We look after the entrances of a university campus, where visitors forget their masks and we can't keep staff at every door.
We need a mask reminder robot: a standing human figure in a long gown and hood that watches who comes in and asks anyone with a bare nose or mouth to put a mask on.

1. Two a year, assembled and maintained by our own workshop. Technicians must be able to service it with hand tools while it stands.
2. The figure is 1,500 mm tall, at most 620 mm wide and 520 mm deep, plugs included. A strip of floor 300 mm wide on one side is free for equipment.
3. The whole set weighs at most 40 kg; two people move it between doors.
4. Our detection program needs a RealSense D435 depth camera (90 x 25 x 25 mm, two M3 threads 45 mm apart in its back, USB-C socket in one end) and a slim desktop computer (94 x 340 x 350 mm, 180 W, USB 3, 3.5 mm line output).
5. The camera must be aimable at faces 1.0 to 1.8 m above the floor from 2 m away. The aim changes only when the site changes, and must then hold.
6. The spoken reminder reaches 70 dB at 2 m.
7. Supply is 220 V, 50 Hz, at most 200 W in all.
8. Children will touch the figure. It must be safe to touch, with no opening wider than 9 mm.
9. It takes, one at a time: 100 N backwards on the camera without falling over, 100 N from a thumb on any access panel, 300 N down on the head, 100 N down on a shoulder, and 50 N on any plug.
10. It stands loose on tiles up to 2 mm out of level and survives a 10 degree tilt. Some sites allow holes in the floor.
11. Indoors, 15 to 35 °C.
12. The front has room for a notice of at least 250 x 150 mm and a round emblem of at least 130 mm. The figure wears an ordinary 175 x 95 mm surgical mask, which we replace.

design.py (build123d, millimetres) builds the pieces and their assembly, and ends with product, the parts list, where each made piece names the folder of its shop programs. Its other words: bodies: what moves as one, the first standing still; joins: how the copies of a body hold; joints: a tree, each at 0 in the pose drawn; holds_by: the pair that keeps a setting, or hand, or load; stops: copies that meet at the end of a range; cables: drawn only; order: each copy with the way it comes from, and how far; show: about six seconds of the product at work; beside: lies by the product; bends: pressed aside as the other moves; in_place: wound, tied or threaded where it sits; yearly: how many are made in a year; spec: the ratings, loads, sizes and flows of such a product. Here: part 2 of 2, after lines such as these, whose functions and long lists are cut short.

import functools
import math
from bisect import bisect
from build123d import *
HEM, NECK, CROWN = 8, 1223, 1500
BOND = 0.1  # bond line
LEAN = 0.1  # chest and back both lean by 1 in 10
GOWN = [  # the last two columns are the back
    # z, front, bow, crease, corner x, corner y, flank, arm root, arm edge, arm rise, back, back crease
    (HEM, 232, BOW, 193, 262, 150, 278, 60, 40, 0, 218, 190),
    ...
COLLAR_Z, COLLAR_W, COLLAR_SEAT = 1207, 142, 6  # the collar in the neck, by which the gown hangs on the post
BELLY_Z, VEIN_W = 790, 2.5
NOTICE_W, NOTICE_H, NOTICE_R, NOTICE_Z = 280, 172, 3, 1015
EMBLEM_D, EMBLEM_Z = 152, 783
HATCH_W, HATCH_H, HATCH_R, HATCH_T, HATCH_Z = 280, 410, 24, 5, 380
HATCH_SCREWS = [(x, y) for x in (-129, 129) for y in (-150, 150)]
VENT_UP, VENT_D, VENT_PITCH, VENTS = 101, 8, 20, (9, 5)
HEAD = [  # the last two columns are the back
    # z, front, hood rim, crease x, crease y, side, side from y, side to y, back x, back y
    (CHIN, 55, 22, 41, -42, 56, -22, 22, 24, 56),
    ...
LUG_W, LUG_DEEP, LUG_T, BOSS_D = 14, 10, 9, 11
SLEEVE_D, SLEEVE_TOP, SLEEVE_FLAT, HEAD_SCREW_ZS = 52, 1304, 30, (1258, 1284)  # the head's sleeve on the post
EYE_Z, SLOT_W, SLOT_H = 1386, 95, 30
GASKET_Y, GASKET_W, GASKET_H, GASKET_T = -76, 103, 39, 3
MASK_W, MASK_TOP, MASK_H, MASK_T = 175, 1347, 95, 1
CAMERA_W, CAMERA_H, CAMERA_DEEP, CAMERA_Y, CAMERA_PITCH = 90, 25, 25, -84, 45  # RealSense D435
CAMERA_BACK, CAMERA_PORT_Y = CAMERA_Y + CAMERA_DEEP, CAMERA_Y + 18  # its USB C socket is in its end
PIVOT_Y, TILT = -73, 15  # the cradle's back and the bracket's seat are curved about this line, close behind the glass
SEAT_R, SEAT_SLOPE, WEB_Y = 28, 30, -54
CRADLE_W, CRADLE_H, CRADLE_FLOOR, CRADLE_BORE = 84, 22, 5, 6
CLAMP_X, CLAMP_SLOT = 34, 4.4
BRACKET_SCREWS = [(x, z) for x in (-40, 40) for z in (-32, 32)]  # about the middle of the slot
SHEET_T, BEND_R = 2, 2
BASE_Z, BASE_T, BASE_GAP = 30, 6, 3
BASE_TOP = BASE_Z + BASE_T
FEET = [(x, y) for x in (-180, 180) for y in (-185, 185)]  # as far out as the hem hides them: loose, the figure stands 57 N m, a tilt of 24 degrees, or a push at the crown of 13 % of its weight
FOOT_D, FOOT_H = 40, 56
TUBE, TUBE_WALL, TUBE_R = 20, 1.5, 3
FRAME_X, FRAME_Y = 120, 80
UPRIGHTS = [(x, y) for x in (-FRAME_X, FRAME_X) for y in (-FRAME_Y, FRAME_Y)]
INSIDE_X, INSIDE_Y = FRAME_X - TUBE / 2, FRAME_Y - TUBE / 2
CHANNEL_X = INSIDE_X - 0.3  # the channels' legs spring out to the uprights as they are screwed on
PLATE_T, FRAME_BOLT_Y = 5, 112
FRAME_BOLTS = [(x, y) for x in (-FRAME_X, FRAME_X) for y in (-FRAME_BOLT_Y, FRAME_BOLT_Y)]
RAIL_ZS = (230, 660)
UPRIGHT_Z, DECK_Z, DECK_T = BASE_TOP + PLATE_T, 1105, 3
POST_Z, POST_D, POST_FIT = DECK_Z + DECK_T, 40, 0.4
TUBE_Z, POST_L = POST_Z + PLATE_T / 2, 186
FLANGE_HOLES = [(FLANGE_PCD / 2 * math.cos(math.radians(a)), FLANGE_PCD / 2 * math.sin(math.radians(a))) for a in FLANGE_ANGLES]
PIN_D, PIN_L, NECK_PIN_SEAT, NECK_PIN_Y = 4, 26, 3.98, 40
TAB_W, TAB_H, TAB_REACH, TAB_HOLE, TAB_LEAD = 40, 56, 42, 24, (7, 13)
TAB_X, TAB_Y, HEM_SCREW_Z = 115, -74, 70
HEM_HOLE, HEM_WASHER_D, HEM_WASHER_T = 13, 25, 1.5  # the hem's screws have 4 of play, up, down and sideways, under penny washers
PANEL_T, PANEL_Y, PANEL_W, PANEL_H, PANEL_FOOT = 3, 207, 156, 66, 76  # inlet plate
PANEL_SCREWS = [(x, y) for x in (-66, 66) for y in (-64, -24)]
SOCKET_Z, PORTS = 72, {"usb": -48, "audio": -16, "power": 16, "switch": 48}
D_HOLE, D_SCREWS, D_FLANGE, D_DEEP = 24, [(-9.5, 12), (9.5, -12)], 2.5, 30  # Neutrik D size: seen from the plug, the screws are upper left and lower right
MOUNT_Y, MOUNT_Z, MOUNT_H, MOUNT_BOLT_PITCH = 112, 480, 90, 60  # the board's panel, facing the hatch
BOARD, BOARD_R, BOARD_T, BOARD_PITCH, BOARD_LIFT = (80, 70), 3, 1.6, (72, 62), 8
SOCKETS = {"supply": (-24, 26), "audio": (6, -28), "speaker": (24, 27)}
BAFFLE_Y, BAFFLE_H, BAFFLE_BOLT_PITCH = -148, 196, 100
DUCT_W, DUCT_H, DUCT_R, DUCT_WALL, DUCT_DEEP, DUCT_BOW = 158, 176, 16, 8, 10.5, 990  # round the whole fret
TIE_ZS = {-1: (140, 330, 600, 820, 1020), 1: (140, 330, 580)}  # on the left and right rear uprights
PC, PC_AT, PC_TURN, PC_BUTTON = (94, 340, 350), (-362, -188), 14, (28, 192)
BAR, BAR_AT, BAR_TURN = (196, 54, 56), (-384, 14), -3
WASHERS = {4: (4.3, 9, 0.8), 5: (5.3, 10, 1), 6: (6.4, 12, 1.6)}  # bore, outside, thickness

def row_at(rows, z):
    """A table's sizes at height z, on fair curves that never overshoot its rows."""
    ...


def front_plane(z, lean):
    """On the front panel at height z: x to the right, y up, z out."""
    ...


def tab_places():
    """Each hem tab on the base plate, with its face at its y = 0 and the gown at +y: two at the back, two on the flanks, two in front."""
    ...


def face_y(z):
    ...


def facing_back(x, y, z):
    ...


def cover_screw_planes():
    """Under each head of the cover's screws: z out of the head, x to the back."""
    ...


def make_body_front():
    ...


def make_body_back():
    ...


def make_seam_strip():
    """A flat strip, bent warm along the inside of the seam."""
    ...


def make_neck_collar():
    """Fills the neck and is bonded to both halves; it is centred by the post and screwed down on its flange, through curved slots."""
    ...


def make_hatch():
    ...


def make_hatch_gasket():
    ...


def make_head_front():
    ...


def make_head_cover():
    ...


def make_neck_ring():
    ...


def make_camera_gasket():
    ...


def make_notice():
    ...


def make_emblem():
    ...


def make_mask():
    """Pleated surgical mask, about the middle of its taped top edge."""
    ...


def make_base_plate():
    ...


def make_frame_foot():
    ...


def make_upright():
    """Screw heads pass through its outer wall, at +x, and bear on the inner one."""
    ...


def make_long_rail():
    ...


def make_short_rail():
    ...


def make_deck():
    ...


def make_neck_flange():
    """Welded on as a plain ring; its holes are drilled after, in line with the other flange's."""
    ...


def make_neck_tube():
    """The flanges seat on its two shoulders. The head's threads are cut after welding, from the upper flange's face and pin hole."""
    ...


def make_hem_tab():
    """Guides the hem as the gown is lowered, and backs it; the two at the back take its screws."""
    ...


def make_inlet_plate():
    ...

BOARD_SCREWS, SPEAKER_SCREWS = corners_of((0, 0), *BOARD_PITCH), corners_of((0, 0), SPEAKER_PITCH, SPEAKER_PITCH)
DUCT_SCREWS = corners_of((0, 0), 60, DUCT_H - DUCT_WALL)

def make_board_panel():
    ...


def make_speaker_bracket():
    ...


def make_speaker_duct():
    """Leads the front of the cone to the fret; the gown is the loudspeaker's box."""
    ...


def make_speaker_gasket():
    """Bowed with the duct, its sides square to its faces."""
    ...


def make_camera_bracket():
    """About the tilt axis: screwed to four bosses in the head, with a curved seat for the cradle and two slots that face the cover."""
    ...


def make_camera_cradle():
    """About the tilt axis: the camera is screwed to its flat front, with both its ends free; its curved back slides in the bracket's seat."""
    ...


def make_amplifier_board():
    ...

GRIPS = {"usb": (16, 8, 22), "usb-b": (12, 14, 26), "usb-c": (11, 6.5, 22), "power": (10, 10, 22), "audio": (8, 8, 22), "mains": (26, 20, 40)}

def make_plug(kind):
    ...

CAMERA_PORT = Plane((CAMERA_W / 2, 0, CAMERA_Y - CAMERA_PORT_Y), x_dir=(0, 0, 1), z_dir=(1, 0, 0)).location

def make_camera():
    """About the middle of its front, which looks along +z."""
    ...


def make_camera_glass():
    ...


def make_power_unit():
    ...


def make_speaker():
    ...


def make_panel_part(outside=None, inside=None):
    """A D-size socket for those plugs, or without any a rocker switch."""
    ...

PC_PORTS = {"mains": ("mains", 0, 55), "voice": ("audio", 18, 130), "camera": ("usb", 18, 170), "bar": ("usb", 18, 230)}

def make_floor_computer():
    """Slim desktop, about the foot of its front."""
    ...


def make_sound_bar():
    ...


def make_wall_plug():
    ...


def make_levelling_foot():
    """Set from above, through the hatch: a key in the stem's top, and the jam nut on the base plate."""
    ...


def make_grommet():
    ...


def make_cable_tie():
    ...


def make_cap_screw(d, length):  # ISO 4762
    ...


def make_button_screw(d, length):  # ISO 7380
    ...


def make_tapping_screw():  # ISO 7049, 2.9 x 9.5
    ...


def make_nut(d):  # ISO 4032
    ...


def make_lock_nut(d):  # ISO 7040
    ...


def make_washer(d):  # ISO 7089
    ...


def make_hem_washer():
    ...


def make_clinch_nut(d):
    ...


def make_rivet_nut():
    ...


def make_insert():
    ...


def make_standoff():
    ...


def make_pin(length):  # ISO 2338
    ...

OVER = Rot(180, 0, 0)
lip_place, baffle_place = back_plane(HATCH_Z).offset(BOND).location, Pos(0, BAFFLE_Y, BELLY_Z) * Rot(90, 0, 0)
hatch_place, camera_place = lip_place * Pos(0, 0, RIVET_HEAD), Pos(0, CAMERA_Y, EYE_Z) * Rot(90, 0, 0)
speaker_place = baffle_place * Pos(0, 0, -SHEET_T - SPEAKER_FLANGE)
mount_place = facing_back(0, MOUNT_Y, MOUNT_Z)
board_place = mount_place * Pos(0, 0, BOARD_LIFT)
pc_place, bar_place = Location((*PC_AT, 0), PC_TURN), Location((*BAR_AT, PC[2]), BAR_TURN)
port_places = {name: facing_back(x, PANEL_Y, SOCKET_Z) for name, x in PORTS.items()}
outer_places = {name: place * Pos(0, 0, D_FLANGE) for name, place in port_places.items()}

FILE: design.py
inner_places = {name: place * Pos(0, 0, -D_DEEP) * Rot(0, 180, 0) for name, place in port_places.items()}
pc_port_places = {name: pc_place * facing_back(x, PC[1], z) for name, (_, x, z) in PC_PORTS.items()}
camera_port_place = camera_place * CAMERA_PORT
supply_place, wall_plug_place = Location((-120, 640, 0), 0), Location((-540, 700, 0), -10)
tie_places = {side: Location((side * FRAME_X, FRAME_Y, 0), 0 if side > 0 else 90) for side in TIE_ZS}
clamp_places = [facing_back(x, PIVOT_Y + SEAT_R + SHEET_T, EYE_Z) for x in (-CLAMP_X, CLAMP_X)]
head_screw_places = [facing_back(0, SLEEVE_FLAT, z) for z in HEAD_SCREW_ZS]
collar_screw_places = [Pos(x, y, COLLAR_Z + COLLAR_SEAT) for x, y in FLANGE_HOLES]
tab_screw_places = [place * Pos(0, -TAB_HOLE, SHEET_T) for place in tab_places()]
tab_nut_places = [place * facing_back(0, -SHEET_T, HEM_SCREW_Z - BASE_TOP) * OVER for place in tab_places()[:2]]
hem_screw_places = [facing_back(x, row_at(GOWN, HEM_SCREW_Z)[9] + BOND, HEM_SCREW_Z) for x in (-TAB_X, TAB_X)]
MOUNT_BOLTS = [(s, FRAME_Y, MOUNT_Z + j * MOUNT_BOLT_PITCH / 2) for s in (-1, 1) for j in (-1, 1)]
BAFFLE_BOLTS = [(s, -FRAME_Y, BELLY_Z + j * BAFFLE_BOLT_PITCH / 2) for s in (-1, 1) for j in (-1, 1)]


def sideways(side, x, y, z, inward=False):
    """At x on that side, with its z pointing outward or inward."""
    return Pos(side * x, y, z) * Rot(0, -90 * side if inward else 90 * side, 0)


def on_washer(d):
    return Pos(0, 0, WASHERS[d][2])


if __name__ == "__main__":
    seam_strip, hem_tab, frame_foot, upright, long_rail, short_rail = make_seam_strip(), make_hem_tab(), make_frame_foot(), make_upright(), make_long_rail(), make_short_rail()
    neck_flange, foot, rivet_nut, insert, standoff = make_neck_flange(), make_levelling_foot(), make_rivet_nut(), make_insert(), make_standoff()
    tie, tapping_screw, hem_washer, plugs = make_cable_tie(), make_tapping_screw(), make_hem_washer(), {kind: make_plug(kind) for kind in GRIPS}
    assembly = Compound(children=[
        Location() * make_body_front(),  # Body front-1
        Location() * make_body_back(),  # Body back-1
        *[Rot(0, 0, turn) * seam_strip for turn in (0, 180)],  # Seam strip
        Location() * make_neck_collar(),  # Neck collar-1
        *[place * make_washer(5) for place in collar_screw_places],  # Collar washer
        *[place * on_washer(5) * make_button_screw(5, 12) for place in collar_screw_places],  # Collar screw
        front_plane(NOTICE_Z, LEAN).offset(BOND).location * make_notice(),  # Notice-1
        front_plane(EMBLEM_Z, 0).offset(BOND).location * make_emblem(),  # Emblem-1
        *[place * hem_tab for place in tab_places()],  # Hem tab
        *[place * make_washer(6) for place in tab_screw_places],  # Tab washer
        *[place * on_washer(6) * make_cap_screw(6, 10) for place in tab_screw_places],  # Tab screw
        *[place * make_clinch_nut(5) for place in tab_nut_places],  # Tab nut
        *[place * hem_washer for place in hem_screw_places],  # Hem washer
        *[place * Pos(0, 0, HEM_WASHER_T) * make_button_screw(5, 12) for place in hem_screw_places],  # Hem screw
        hatch_place * make_hatch(),  # Hatch-1
        lip_place * make_hatch_gasket(),  # Hatch gasket-1
        *[lip_place * Pos(x, y, 0) * rivet_nut for x, y in HATCH_SCREWS],  # Rivet nut
        *[hatch_place * Pos(x, y, HATCH_T) * make_button_screw(4, 16) for x, y in HATCH_SCREWS],  # Hatch screw
        Pos(0, 0, BASE_Z) * make_base_plate(),  # Base plate-1
        *[Pos(x, y, 0) * foot for x, y in FEET],  # Levelling foot
        *[Pos(x, y, BASE_TOP) * make_nut(8) for x, y in FEET],  # Jam nut
        *[Pos(x, 0, BASE_TOP) * frame_foot for x in (-FRAME_X, FRAME_X)],  # Frame foot
        *[Location((x, y, UPRIGHT_Z), 180 if x < 0 else 0) * upright for x, y in UPRIGHTS],  # Upright
        *[Pos(-INSIDE_X, y, z) * Rot(0, 90, 0) * long_rail for z in RAIL_ZS for y in (-FRAME_Y, FRAME_Y)],  # Long rail
        *[Pos(x, INSIDE_Y, z) * Rot(90, 0, 0) * short_rail for z in RAIL_ZS for x in (-FRAME_X, FRAME_X)],  # Short rail
        Pos(0, 0, DECK_Z) * make_deck(),  # Deck-1
        Pos(0, 0, DECK_Z) * make_grommet(),  # Grommet-1
        *[Pos(x, y, UPRIGHT_Z) * make_cap_screw(8, 25) for x, y in FRAME_BOLTS],  # Frame bolt
        *[Pos(x, y, BASE_Z) * OVER * make_lock_nut(8) for x, y in FRAME_BOLTS],  # Frame nut
        *[Pos(0, 0, z) * neck_flange for z in (POST_Z, COLLAR_Z - PLATE_T)],  # Neck flange
        Pos(0, 0, TUBE_Z) * make_neck_tube(),  # Neck tube-1
        Pos(0, NECK_PIN_Y, COLLAR_Z - PLATE_T) * make_pin(PIN_L),  # Neck pin-1
        *[Pos(x, y, DECK_Z) * OVER * make_cap_screw(5, 10) for x, y in FLANGE_HOLES],  # Post screw
        Pos(0, 0, NECK) * make_neck_ring(),  # Neck ring-1
        Location() * make_head_front(),  # Head front-1
        Location() * make_head_cover(),  # Head cover-1
        *[place * make_washer(5) for place in head_screw_places],  # Head washer
        *[place * on_washer(5) * make_button_screw(5, 16) for place in head_screw_places],  # Head screw
        *[facing_back(x, WEB_Y, EYE_Z + z) * insert for x, z in BRACKET_SCREWS],  # Bracket insert
        *[facing_back(x, WEB_Y + SHEET_T, EYE_Z + z) * make_cap_screw(3, 8) for x, z in BRACKET_SCREWS],  # Bracket screw
        *[plane.offset(-LUG_DEEP).location * insert for plane in cover_screw_planes()],  # Cover insert
        *[plane.location * make_cap_screw(3, 16) for plane in cover_screw_planes()],  # Cover screw
        Pos(0, face_y(MASK_TOP) - BOND, MASK_TOP) * make_mask(),  # Mask-1
        facing_back(0, GASKET_Y, EYE_Z) * make_camera_gasket(),  # Camera gasket-1
        Pos(0, PIVOT_Y, EYE_Z) * make_camera_bracket(),  # Camera bracket-1
        Pos(0, PIVOT_Y, EYE_Z) * make_camera_cradle(),  # Camera cradle-1
        camera_place * make_camera(),  # Camera-1
        camera_place * make_camera_glass(),  # Camera glass-1
        camera_port_place * plugs["usb-c"],  # Camera plug-1
        *[facing_back(s * CAMERA_PITCH / 2, CAMERA_BACK + CRADLE_FLOOR, EYE_Z) * make_cap_screw(3, 8) for s in (-1, 1)],  # Camera screw
        *[place * make_washer(4) for place in clamp_places],  # Clamp washer
        *[place * on_washer(4) * make_cap_screw(4, 12) for place in clamp_places],  # Clamp screw
        mount_place * make_board_panel(),  # Board panel-1
        *[sideways(s, CHANNEL_X - SHEET_T, y, z, True) * make_clinch_nut(4) for s, y, z in MOUNT_BOLTS],  # Panel nut
        *[sideways(s, INSIDE_X + TUBE_WALL, y, z) * make_cap_screw(4, 8) for s, y, z in MOUNT_BOLTS],  # Panel bolt
        *[mount_place * Pos(x, y, -SHEET_T) * standoff for x, y in BOARD_SCREWS],  # Standoff
        board_place * make_amplifier_board(),  # Amplifier board-1
        *[board_place * Pos(x, y, BOARD_T) * make_cap_screw(3, 6) for x, y in BOARD_SCREWS],  # Board screw
        baffle_place * make_speaker_bracket(),  # Speaker bracket-1
        *[sideways(s, CHANNEL_X - SHEET_T, y, z, True) * make_clinch_nut(4) for s, y, z in BAFFLE_BOLTS],  # Baffle nut
        *[sideways(s, INSIDE_X + TUBE_WALL, y, z) * make_cap_screw(4, 8) for s, y, z in BAFFLE_BOLTS],  # Baffle bolt
        speaker_place * make_speaker(),  # Speaker-1
        *[baffle_place * Pos(x, y, 0) * make_clinch_nut(4) for x, y in SPEAKER_SCREWS],  # Speaker nut
        *[speaker_place * Pos(x, y, 0) * OVER * make_button_screw(4, 8) for x, y in SPEAKER_SCREWS],  # Speaker screw
        baffle_place * make_speaker_duct(),  # Speaker duct-1
        *[baffle_place * Pos(x, y, -SHEET_T) * OVER * tapping_screw for x, y in DUCT_SCREWS],  # Duct screw
        baffle_place * Pos(0, 0, DUCT_DEEP) * make_speaker_gasket(),  # Speaker gasket-1
        Pos(0, PANEL_Y, BASE_TOP) * make_inlet_plate(),  # Inlet plate-1
        *[Pos(x, PANEL_Y + y, BASE_TOP + PANEL_T) * make_cap_screw(4, 10) for x, y in PANEL_SCREWS],  # Plate screw
        port_places["usb"] * make_panel_part("usb-b", "usb"),  # USB socket-1
        port_places["audio"] * make_panel_part("audio"),  # Audio socket-1
        port_places["power"] * make_panel_part("power"),  # Power socket-1
        port_places["switch"] * make_panel_part(),  # Power switch-1
        *[place * Pos(x, y, 0) * make_button_screw(3, 6) for place in outer_places.values() for x, y in D_SCREWS],  # Socket screw
        *[place * Pos(0, 0, z) * tie for side, place in tie_places.items() for z in TIE_ZS[side]],  # Cable tie
        *[place * plugs["usb"] for place in (inner_places["usb"], pc_port_places["camera"], pc_port_places["bar"])],  # USB plug
        outer_places["usb"] * plugs["usb-b"],  # USB B plug-1
        *[place * plugs["audio"] for place in (outer_places["audio"], pc_port_places["voice"])],  # Audio plug
        outer_places["power"] * plugs["power"],  # Power plug-1
        pc_port_places["mains"] * plugs["mains"],  # Mains plug-1
        wall_plug_place * make_wall_plug(),  # Wall plug-1
        supply_place * make_power_unit(),  # Power unit-1
        pc_place * make_floor_computer(),  # Floor computer-1
        bar_place * make_sound_bar(),  # Sound bar-1
    ])


def copies(name, count, first=1):
    return [f"{name}-{k}" for k in range(first, first + count)]


def put(names, way=None, travel=40):
    return {"put": [names] if isinstance(names, str) else names, **({"from": list(way), "travel": travel} if way else {})}


def both_sides(name, count, travel=30, inward=False):
    """The left copies from the left and the right ones from the right, or each from the inside."""
    return [put(copies(name, count // 2, 1 + k * count // 2), (-s if inward else s, 0, 0), travel) for k, s in enumerate((-1, 1))]


def round_the_head(name, travel):
    return [put(f"{name}-{k}", plane.z_dir, travel) for k, plane in enumerate(cover_screw_planes(), 1)]


def at(place, x, y, z):
    return tuple((place * Pos(x, y, z)).position)


def plug_end(place, kind, further=0):
    return at(place, 0, 0, GRIPS[kind][2] + further)


def lead(d, finish, *corners, first="frame"):
    """A cable along straight runs, bent at each corner to 3.4 diameters."""
    points = [Vector(c) for c in corners]
    ways = [(b - a).normalized() for a, b in zip(points, points[1:])]
    through = [(points[0], ways[0])]
    for corner, a, b in zip(points[1:], ways, ways[1:]):
        run = 3.4 * max(d * math.tan(math.radians(a.get_angle(b)) / 2), 1)
        through += [(corner - a * run, a), (corner + b * run, b)]
    through.append((points[-1], ways[-1]))
    return {"d": d, "finish": finish, "through": [[first if k == 0 else "frame", [round(v, 1) for v in p], [round(v, 3) for v in way]] for k, (p, way) in enumerate(through)]}


def loom(side, lane, *zs):
    """Along a rear upright, in that lane of its ties."""
    return [at(tie_places[side], *LANES[lane], z) for z in zs]


def tag(name, s, run):
    """From that tag of a part on the inlet plate, forward."""
    return [at(inner_places[name], 4 * s, 0, z) for z in (6, 6 + run)]


def socket(name, pin, up):
    """Down or up from that far along the board, and into that socket of it."""
    x, y = SOCKETS[name][0] + pin, SOCKETS[name][1]
    return [at(board_place, x, y + up, 32), at(board_place, x, y, 32), at(board_place, x, y, BOARD_T)]


def made(folder, material, finish):
    return {"folder": folder, "material": material, "finish": finish}


def unit(name, finish, grams, **more):
    return {"bought": name, "finish": finish, "grams": grams, **more}


def thread(d, start, end, male=False):
    return {"male": male, "d": d, "pitch": {3: 0.5, 4: 0.7, 8: 1.25}[d], "from": list(start), "to": list(end)}


YELLOW, COAT, BLACK = "#dbdca8 paint", "#33363a paint", "black plastic"
STEEL, SHEET, ALUMINIUM, BAR_ALUMINIUM = "mild steel S235", "steel DC01", "aluminium 5052-H32", "aluminium 6061-T6"
CAMERA = "depth camera Intel RealSense D435 with laser projector, USB 3, 5 V 3.5 W"
ABOVE, BELOW, FRONT, BEHIND, ASLANT = (0, 0, 1), (0, 0, -1), (0, -1, 0), (0, 1, 0), (0, 1, LEAN)
LANES = [(-12.7, -12.7), (-17.2, -11.2), (-16.4, -13.4), (-13.4, -12), (-12, -13.4)]  # one lead, two wires, and two more in the lead's place
TIES = [(f"Cable tie-{k}", upright) for k, upright in enumerate([name for side, name in ((-1, "Upright-2"), (1, "Upright-4")) for _ in TIE_ZS[side]], 1)]
STANDARD = {
    "Collar washer": "ISO7089 M5", "Collar screw": "ISO7380 M5x12", "Tab washer": "ISO7089 M6", "Tab screw": "ISO4762 M6x10", "Tab nut": "CLINCH M5",
    "Hem screw": "ISO7380 M5x12", "Hatch screw": "ISO7380 M4x16", "Jam nut": "ISO4032 M8",
    "Frame bolt": "ISO4762 M8x25", "Frame nut": "ISO7040 M8", "Neck pin": "ISO2338 4x26", "Post screw": "ISO4762 M5x10",
    "Head washer": "ISO7089 M5", "Head screw": "ISO7380 M5x16", "Bracket insert": "INSERT M3x6", "Bracket screw": "ISO4762 M3x8",
    "Cover insert": "INSERT M3x6", "Cover screw": "ISO4762 M3x16", "Camera screw": "ISO4762 M3x8", "Clamp washer": "ISO7089 M4", "Clamp screw": "ISO4762 M4x12",
    "Panel nut": "CLINCH M4", "Panel bolt": "ISO4762 M4x8", "Standoff": "STANDOFF M3x10", "Board screw": "ISO4762 M3x6",
    "Baffle nut": "CLINCH M4", "Baffle bolt": "ISO4762 M4x8", "Speaker nut": "CLINCH M4", "Speaker screw": "ISO7380 M4x8", "Duct screw": "TAPPING 2.9x9.5",
    "Plate screw": "ISO4762 M4x10", "Socket screw": "ISO7380 M3x6",
}

product = {
    "name": "Mask reminder robot",
    "yearly": 2,
    "pieces": {
        "Body front": made("body_front", "ABS", YELLOW),
        "Body back": made("body_back", "ABS", YELLOW),
        "Seam strip": made("seam_strip", "ABS", "#e8e6d8 plastic"),
        "Neck collar": made("neck_collar", "PA12", "white plastic"),
        "Hatch": made("hatch", "ABS", YELLOW),
        "Head front": made("head_front", "PA12", YELLOW),
        "Head cover": made("head_cover", "PA12", YELLOW),
        "Notice": made("notice", "PET", "#f1eed6 plastic"),
        "Emblem": made("emblem", "fabric", "#e4e4e8 fabric"),
        "Hatch gasket": made("hatch_gasket", "foam", "black foam"),  # against rattling; the hatch is vented
        "Camera gasket": made("camera_gasket", "foam", "black foam"),
        "Speaker gasket": made("speaker_gasket", "foam", "black foam"),
        "Neck ring": made("neck_ring", "foam", "black foam"),
        "Base plate": made("base_plate", STEEL, COAT),
        "Frame foot": made("frame_foot", STEEL, COAT),
        "Upright": made("upright", STEEL, COAT),
        "Long rail": made("long_rail", STEEL, COAT),
        "Short rail": made("short_rail", STEEL, COAT),
        "Deck": made("deck", STEEL, COAT),
        "Neck flange": made("neck_flange", STEEL, COAT),
        "Neck tube": made("neck_tube", STEEL, COAT),
        "Hem tab": made("hem_tab", SHEET, "zinc steel"),
        "Inlet plate": made("inlet_plate", SHEET, "zinc steel"),
        "Board panel": made("board_panel", ALUMINIUM, "aluminium"),
        "Speaker bracket": made("speaker_bracket", ALUMINIUM, "aluminium"),
        "Speaker duct": made("speaker_duct", "PA12", "white plastic"),
        "Camera bracket": made("camera_bracket", ALUMINIUM, "aluminium"),
        "Camera cradle": made("camera_cradle", BAR_ALUMINIUM, "aluminium"),
        "Amplifier board": made("amplifier_board", "FR4", "green plastic"),
        "Camera": unit(CAMERA, "aluminium", 67, threads=[thread(3, (s * CAMERA_PITCH / 2, 0, -CAMERA_DEEP), (s * CAMERA_PITCH / 2, 0, 5 - CAMERA_DEEP)) for s in (-1, 1)]),
        "Camera glass": unit(CAMERA, "#101014 plastic", 5),
        "Power unit": unit("plug-in power adaptor, double insulated, 230 V in, 18 V 1 A out, with moulded lead", BLACK, 160),
        "Speaker": unit("full-range loudspeaker 100 mm with flange gasket, 8 ohm 10 W", BLACK, 380),
        "USB socket": unit("USB 3 feed-through panel socket, B to A, D size", BLACK, 20),
        "Audio socket": unit("3.5 mm jack panel socket, D size, insulated", BLACK, 15),
        "Power socket": unit("DC panel socket 5.5 x 2.1, D size, insulated, 3 A", BLACK, 15),
        "Power switch": unit("rocker switch, D size, 24 V 3 A", BLACK, 15),
        "Floor computer": unit("slim desktop computer 230 V 180 W", "#151518 plastic", 4400),
        "Sound bar": unit("USB sound bar 5 V 2.5 W", "#1b1b22 plastic", 550),
        "Mask": unit("pleated surgical mask 175 x 95", "#a3bdea fabric", 3, material="fabric"),
        "Levelling foot": unit("levelling foot M8 x 45, its stem broached for a 4 mm hexagon key, rubber-soled pad 40", "blackened steel", 45, threads=[thread(8, (0, 0, 11), (0, 0, FOOT_H), True)]),
        "Hem washer": unit("penny washer 5.3 x 25 x 1.5", "zinc steel", 5.5),
        "Rivet nut": unit("rivet nut M4", "zinc steel", 2, threads=[thread(4, (0, 0, 1), (0, 0, -9))]),
        "Grommet": unit("open grommet for a 28 mm hole", "black rubber", 3, material="rubber"),
        "Cable tie": unit("cable tie 140 x 3.6", "white plastic", 1, material="PA6", flexible=True),
        "Camera plug": unit("USB C plug of the camera lead", BLACK, 5),
        "USB plug": unit("USB A plug, moulded on its lead", BLACK, 6),
        "USB B plug": unit("USB 3 B plug, moulded on its lead", BLACK, 8),
        "Power plug": unit("DC barrel plug 5.5 x 2.1, 3 A", BLACK, 5),
        "Audio plug": unit("jack plug 3.5 mm", BLACK, 4),
        "Mains plug": unit("IEC C13 plug of a mains lead, 10 A", BLACK, 30),
        "Wall plug": unit("earthed wall plug CEE 7/7 of a mains lead", BLACK, 40),
        **{name: {"bought": size} for name, size in STANDARD.items()},
    },
    "bodies": {
        "frame": ["Base plate-1"],
        "camera": ["Camera-1", "Camera glass-1", "Camera plug-1", "Camera cradle-1", *[c for name in ("Camera screw", "Clamp washer", "Clamp screw") for c in copies(name, 2)]],
    },
    # The figure has no driven axis. With the head's cover off, the camera is swung by the driver in one clamp screw, and both are tightened from behind
    "joints": [{"name": "camera tilt", "type": "hinge", "on": "frame", "moves": "camera", "at": [0, PIVOT_Y, EYE_Z], "axis": [-1, 0, 0], "range": [-TILT, TILT], "holds_by": ["Clamp washer-1", "Camera bracket-1"]}],
    "stops": [{"joint": "camera tilt", "at": end, "between": ["Clamp screw-1", "Camera bracket-1"]} for end in (-TILT, TILT)],
    "bends": [["Camera gasket-1", "Camera-1"]],  # the foam lip gives as the camera is tilted
    "joins": [
        # MIG fillet welds. The frame's jig holds its feet on their bolt holes, and the deck over them, parallel within 0.5.
        # The post's welds are between its flanges, which a tie rod through the bore draws onto the shoulders; all its holes are then drilled in one jig
        *[[f"Upright-{k + 1}", other, "weld"] for k in range(4) for other in (f"Frame foot-{k // 2 + 1}", "Deck-1")],
        *[[f"Upright-{k + 1}", rail, "weld"] for k in range(4) for ring in (1, 3) for rail in (f"Long rail-{k % 2 + ring}", f"Short rail-{k // 2 + ring}")],
        *[["Neck tube-1", flange, "weld"] for flange in copies("Neck flange", 2)],
        # Gap-filling methacrylate, from hem to neck. The halves are painted as one, over the filled seam, but each has a paint step of its own
        *[[backing, half, "glue"] for backing in (*copies("Seam strip", 2), "Neck collar-1") for half in ("Body front-1", "Body back-1")],
        # notice and foams are self-adhesive, the emblem is glued round its rim only, and the mask is taped on
        ["Notice-1", "Body front-1", "glue"], ["Emblem-1", "Body front-1", "glue"], ["Mask-1", "Head front-1", "glue"],
        ["Camera gasket-1", "Head front-1", "glue"], ["Hatch gasket-1", "Body back-1", "glue"], ["Speaker gasket-1", "Speaker duct-1", "glue"],
        # nuts and standoffs are self-clinching, and inserts knurled and set hot; all are drawn plain at the size of their holes
        *[[nut, tab, "press"] for nut, tab in zip(copies("Tab nut", 2), copies("Hem tab", 2))],
        *[[copy, host, "press"] for name, host in (
            ("Panel nut", "Board panel-1"), ("Standoff", "Board panel-1"), ("Baffle nut", "Speaker bracket-1"), ("Speaker nut", "Speaker bracket-1"),
            ("Cover insert", "Head cover-1"), ("Bracket insert", "Head front-1")) for copy in copies(name, 4)],
        ["Neck pin-1", "Neck flange-2", "press"],
        # rivet nuts are upset behind the wall; the bulge isn't drawn
        *[[nut, "Body back-1", "crimp"] for nut in copies("Rivet nut", 4)],
        # plugs hold by their spring contacts
        *[[plug, "Floor computer-1", "press"] for plug in ("USB plug-2", "USB plug-3", "Audio plug-2", "Mains plug-1")],
        *[[plug, "USB socket-1", "press"] for plug in ("USB plug-1", "USB B plug-1")],
        ["Audio plug-1", "Audio socket-1", "press"], ["Power plug-1", "Power socket-1", "press"], ["Camera plug-1", "Camera-1", "press"],
        *[[tie, upright, "tie"] for tie, upright in TIES],
        ["Sound bar-1", "Floor computer-1", "rests"],
    ],
    "beside": ["Floor computer-1"],
    # Mains, 220 V: the computer's own lead and the plug-in power unit. None enters the figure, and no axis is driven, so there is no stop button.
    # 5 V 0.7 A: a USB 3 port of the computer, through the inlet plate's socket and the neck, feeds the camera and takes its pictures (2.6 m of lead in all).
    # 18 V 1 A: power unit, socket, switch, the board's J1 and its 500 mA fuse; the amplifier takes 0.3 A.
    # Voice: the computer's line output, through the inlet plate's socket to J2; the amplifier gives 2.5 W through J3 to the loudspeaker, about 85 dB at 2 m.
    # 5 V 0.5 A: a second USB port feeds the sound bar, the computer's own loudspeaker for whoever tends it.
    # Leads end at the board in JST housings that fit only their own sockets (VH 2, XH 3, XH 2), and at the loudspeaker in push-on sleeves; these aren't drawn
    "cables": [  # inside the figure
        lead(4.5, "black rubber", plug_end(camera_port_place, "usb-c"), plug_end(camera_port_place, "usb-c", 16), (78, 60, EYE_Z + 25), (-60, 70, EYE_Z + 50), (-60, 10, 1345), (0, 0, 1345), (0, 0, DECK_Z - 24),
             *loom(-1, 0, 1055, 110), (PORTS["usb"], 100, SOCKET_Z), plug_end(inner_places["usb"], "usb"), first="camera"),  # with a loop in the head, to draw the camera out
        *[lead(1.8, finish, at(speaker_place, 6 * s, -45, -15), at(speaker_place, 6 * s, -66, -15), (6 * s, -60, BELLY_Z - 66), *loom(-1, lane, BELLY_Z - 66, 555), *socket("speaker", 1.25 * s, 40))
          for s, lane, finish in ((-1, 1, "red rubber"), (1, 2, "black rubber"))],
        *[lead(1.8, finish, *tag("audio", s, 70), (70, 70 + 2 * s, SOCKET_Z), *loom(1, lane, 110, 370 - s), (60, 100 + 2 * s, 395), *socket("audio", pin, -50))
          for s, lane, pin, finish in ((1, 3, -2.5, "grey rubber"), (-1, 4, 0, "black rubber"))],  # the screened signal from the tip, and its return from the sleeve
        lead(1.8, "red rubber", *tag("power", 1, 12), *tag("switch", -1, 12)[::-1]),
        *[lead(1.8, finish, *tag(name, s, 60), (85, 50 + 3 * s, SOCKET_Z + 12), *loom(1, lane, 115, 610), (60, 100 + 3 * s, 610), *socket("supply", -2 * s, 40))
          for name, s, lane, finish in (("switch", 1, 1, "red rubber"), ("power", -1, 2, "black rubber"))],
        # on the floor
        lead(4.5, "black rubber", plug_end(outer_places["usb"], "usb-b"), (PORTS["usb"], 290, SOCKET_Z), (-110, 350, 14), (-330, 300, 3), (-440, 250, 40), plug_end(pc_port_places["camera"], "usb", 48), plug_end(pc_port_places["camera"], "usb")),
        lead(3, "black rubber", plug_end(outer_places["audio"], "audio"), (PORTS["audio"], 300, SOCKET_Z), (-90, 380, 10), (-310, 275, 2), (-415, 225, 25), plug_end(pc_port_places["voice"], "audio", 24), plug_end(pc_port_places["voice"], "audio")),
        lead(3.5, "black rubber", plug_end(outer_places["power"], "power"), (PORTS["power"], 300, SOCKET_Z), (-10, 400, 3), at(supply_place, 0, -130, 3), at(supply_place, 0, -70, 17), at(supply_place, 0, -40, 17)),
        lead(6, "black rubber", plug_end(pc_port_places["mains"], "mains"), plug_end(pc_port_places["mains"], "mains", 45), (-570, 275, 55), (-640, 330, 62), (-690, 360, 35), (-670, 450, 30), (-585, 560, 5), at(wall_plug_place, 0, -70, 11), at(wall_plug_place, 0, -22, 11)),
        lead(3, "black rubber", at(bar_place, -50, BAR[1] / 2, 16), at(bar_place, -50, 90, 16), at(pc_port_places["bar"], 0, 130, 60), at(pc_port_places["bar"], 0, 0, 60), plug_end(pc_port_places["bar"], "usb")),
    ],
    # Washers come captive on their screws, and screws that clamp plastic have a nylon locking patch; they are listed plain
    "order": [
        put("Base plate-1"), put(copies("Levelling foot", 4), BELOW, 60), put(copies("Jam nut", 4), ABOVE),
        *[{"group": f"tab {k}", "steps": [put(f"Hem tab-{k}"), put(f"Tab nut-{k}", FRONT, 10)]} for k in (1, 2)],
        put("@tab 1", ABOVE), put("@tab 2", ABOVE), put(copies("Hem tab", 4, 3), ABOVE),
        put(copies("Tab washer", 6), ABOVE), put(copies("Tab screw", 6), ABOVE),  # each tab is slid in its slot to the size of the finished hem
        {"group": "frame", "steps": [
            put("Deck-1"), put(copies("Upright", 4), BELOW), put(copies("Frame foot", 2), BELOW),
            put(["Long rail-1", "Long rail-3"], FRONT), put(["Long rail-2", "Long rail-4"], BEHIND),
            put(["Short rail-1", "Short rail-3"], (-1, 0, 0)), put(["Short rail-2", "Short rail-4"], (1, 0, 0))]},
        put("@frame", ABOVE), put(copies("Frame bolt", 4), ABOVE), put(copies("Frame nut", 4), BELOW), put("Grommet-1", ABOVE),
        {"group": "post", "steps": [put("Neck tube-1"), put("Neck flange-1", BELOW), put("Neck flange-2", ABOVE, 110), put("Neck pin-1", ABOVE)]},
        put("@post", ABOVE), put(copies("Post screw", 4), BELOW),
        {"group": "panel", "steps": [put("Board panel-1"), *both_sides("Panel nut", 4, inward=True), put(copies("Standoff", 4), FRONT)]},
        put("@panel", BEHIND, 60), *both_sides("Panel bolt", 4),
        {"group": "speaker", "steps": [
            put("Speaker bracket-1"), *both_sides("Baffle nut", 4, inward=True), put(copies("Speaker nut", 4), FRONT),
            put("Speaker duct-1", FRONT), put(copies("Duct screw", 4), BEHIND), put("Speaker gasket-1", FRONT),
            put("Speaker-1", BEHIND, 90), put(copies("Speaker screw", 4), BEHIND)]},
        put("@speaker", FRONT), *both_sides("Baffle bolt", 4),
        put("Inlet plate-1", ABOVE), put(copies("Plate screw", 4), ABOVE),
        put(["USB socket-1", "Audio socket-1", "Power socket-1", "Power switch-1"], BEHIND, 50), put(copies("Socket screw", 8), BEHIND),
        put("USB plug-1", FRONT, 15),
        {"put": [tie for tie, _ in TIES], "in_place": "tied"},
        {"group": "gown", "steps": [put("Body back-1"), put(copies("Rivet nut", 4), ASLANT), put(copies("Seam strip", 2), FRONT), put("Neck collar-1", FRONT, 80), put("Body front-1", FRONT, 80)]},
        # The gown hangs by its collar; the tabs centre and clock its hem before the collar is screwed down. Its flare presses the loudspeaker's gasket in as it comes down
        put("@gown", ABOVE, SLEEVE_TOP), put(copies("Collar washer", 4), ABOVE), put(copies("Collar screw", 4), ABOVE),
        put(copies("Hem washer", 2), BEHIND), put(copies("Hem screw", 2), BEHIND),
        put("Amplifier board-1", BEHIND, 120), put(copies("Board screw", 4), BEHIND, 120),  # through the hatch
        put("Neck ring-1", ABOVE, 90),
        {"group": "face", "steps": [put("Head front-1"), put(copies("Bracket insert", 4), BEHIND, 130), put("Camera gasket-1", BEHIND, 150)]},
        put("@face", ABOVE, 90), put(copies("Head washer", 2), BEHIND, 80), put(copies("Head screw", 2), BEHIND, 80),
        {"group": "eye", "steps": [put("Camera cradle-1"), put(["Camera-1", "Camera glass-1"], FRONT), put(copies("Camera screw", 2), BEHIND), put("Camera bracket-1", BEHIND),
                                   put(copies("Clamp washer", 2), BEHIND), put(copies("Clamp screw", 2), BEHIND), put("Camera plug-1", (1, 0, 0))]},
        put("@eye", BEHIND, 200), put(copies("Bracket screw", 4), BEHIND, 150),
        {"group": "cover", "steps": [put("Head cover-1"), *round_the_head("Cover insert", 20)]},
        put("@cover", BEHIND), *round_the_head("Cover screw", 40),
        put("Hatch gasket-1", ASLANT), put("Hatch-1", ASLANT), put(copies("Hatch screw", 4), ASLANT),
        put(["Emblem-1", "Notice-1", "Mask-1"], FRONT),
        put("Floor computer-1", ABOVE), put("Sound bar-1", ABOVE),
        put(["USB B plug-1", "Audio plug-1", "Power plug-1"], BEHIND),
        put(["Mains plug-1", "Audio plug-2", "USB plug-2", "USB plug-3"], (-math.sin(math.radians(PC_TURN)), math.cos(math.radians(PC_TURN)), 0)),
        put(["Wall plug-1", "Power unit-1"], ABOVE),
    ],
    "show": [{"move": {"camera tilt": TILT}, "seconds": 1.2}, {"move": {"camera tilt": -TILT}, "seconds": 2}, {"move": {"camera tilt": 0}, "seconds": 1.2}, {"light": True, "seconds": 1.6}],
    "spec": {
        "grams": 30000,
        "size": [None, None, CROWN], "volts": 220, "watts": 200,
        "loads": [  # a thumb on the camera (the stance takes that much only when anchored) and on the vents, someone leaning on the head, and a hand on a shoulder
            {"on": "Camera-1", "newtons": 100, "way": list(BEHIND), "at": [0, CAMERA_Y, EYE_Z]},
            {"on": "Hatch-1", "newtons": 100, "way": list(FRONT), "at": list(at(hatch_place, 0, VENT_UP - VENT_PITCH / 2, HATCH_T))},
            {"on": "Head front-1", "newtons": 300, "way": list(BELOW), "at": [0, HEAD[-1][4], CROWN]},
            {"on": "Body front-1", "newtons": 100, "way": list(BELOW), "at": [150, -20, 1184]},
        ],
    },
}
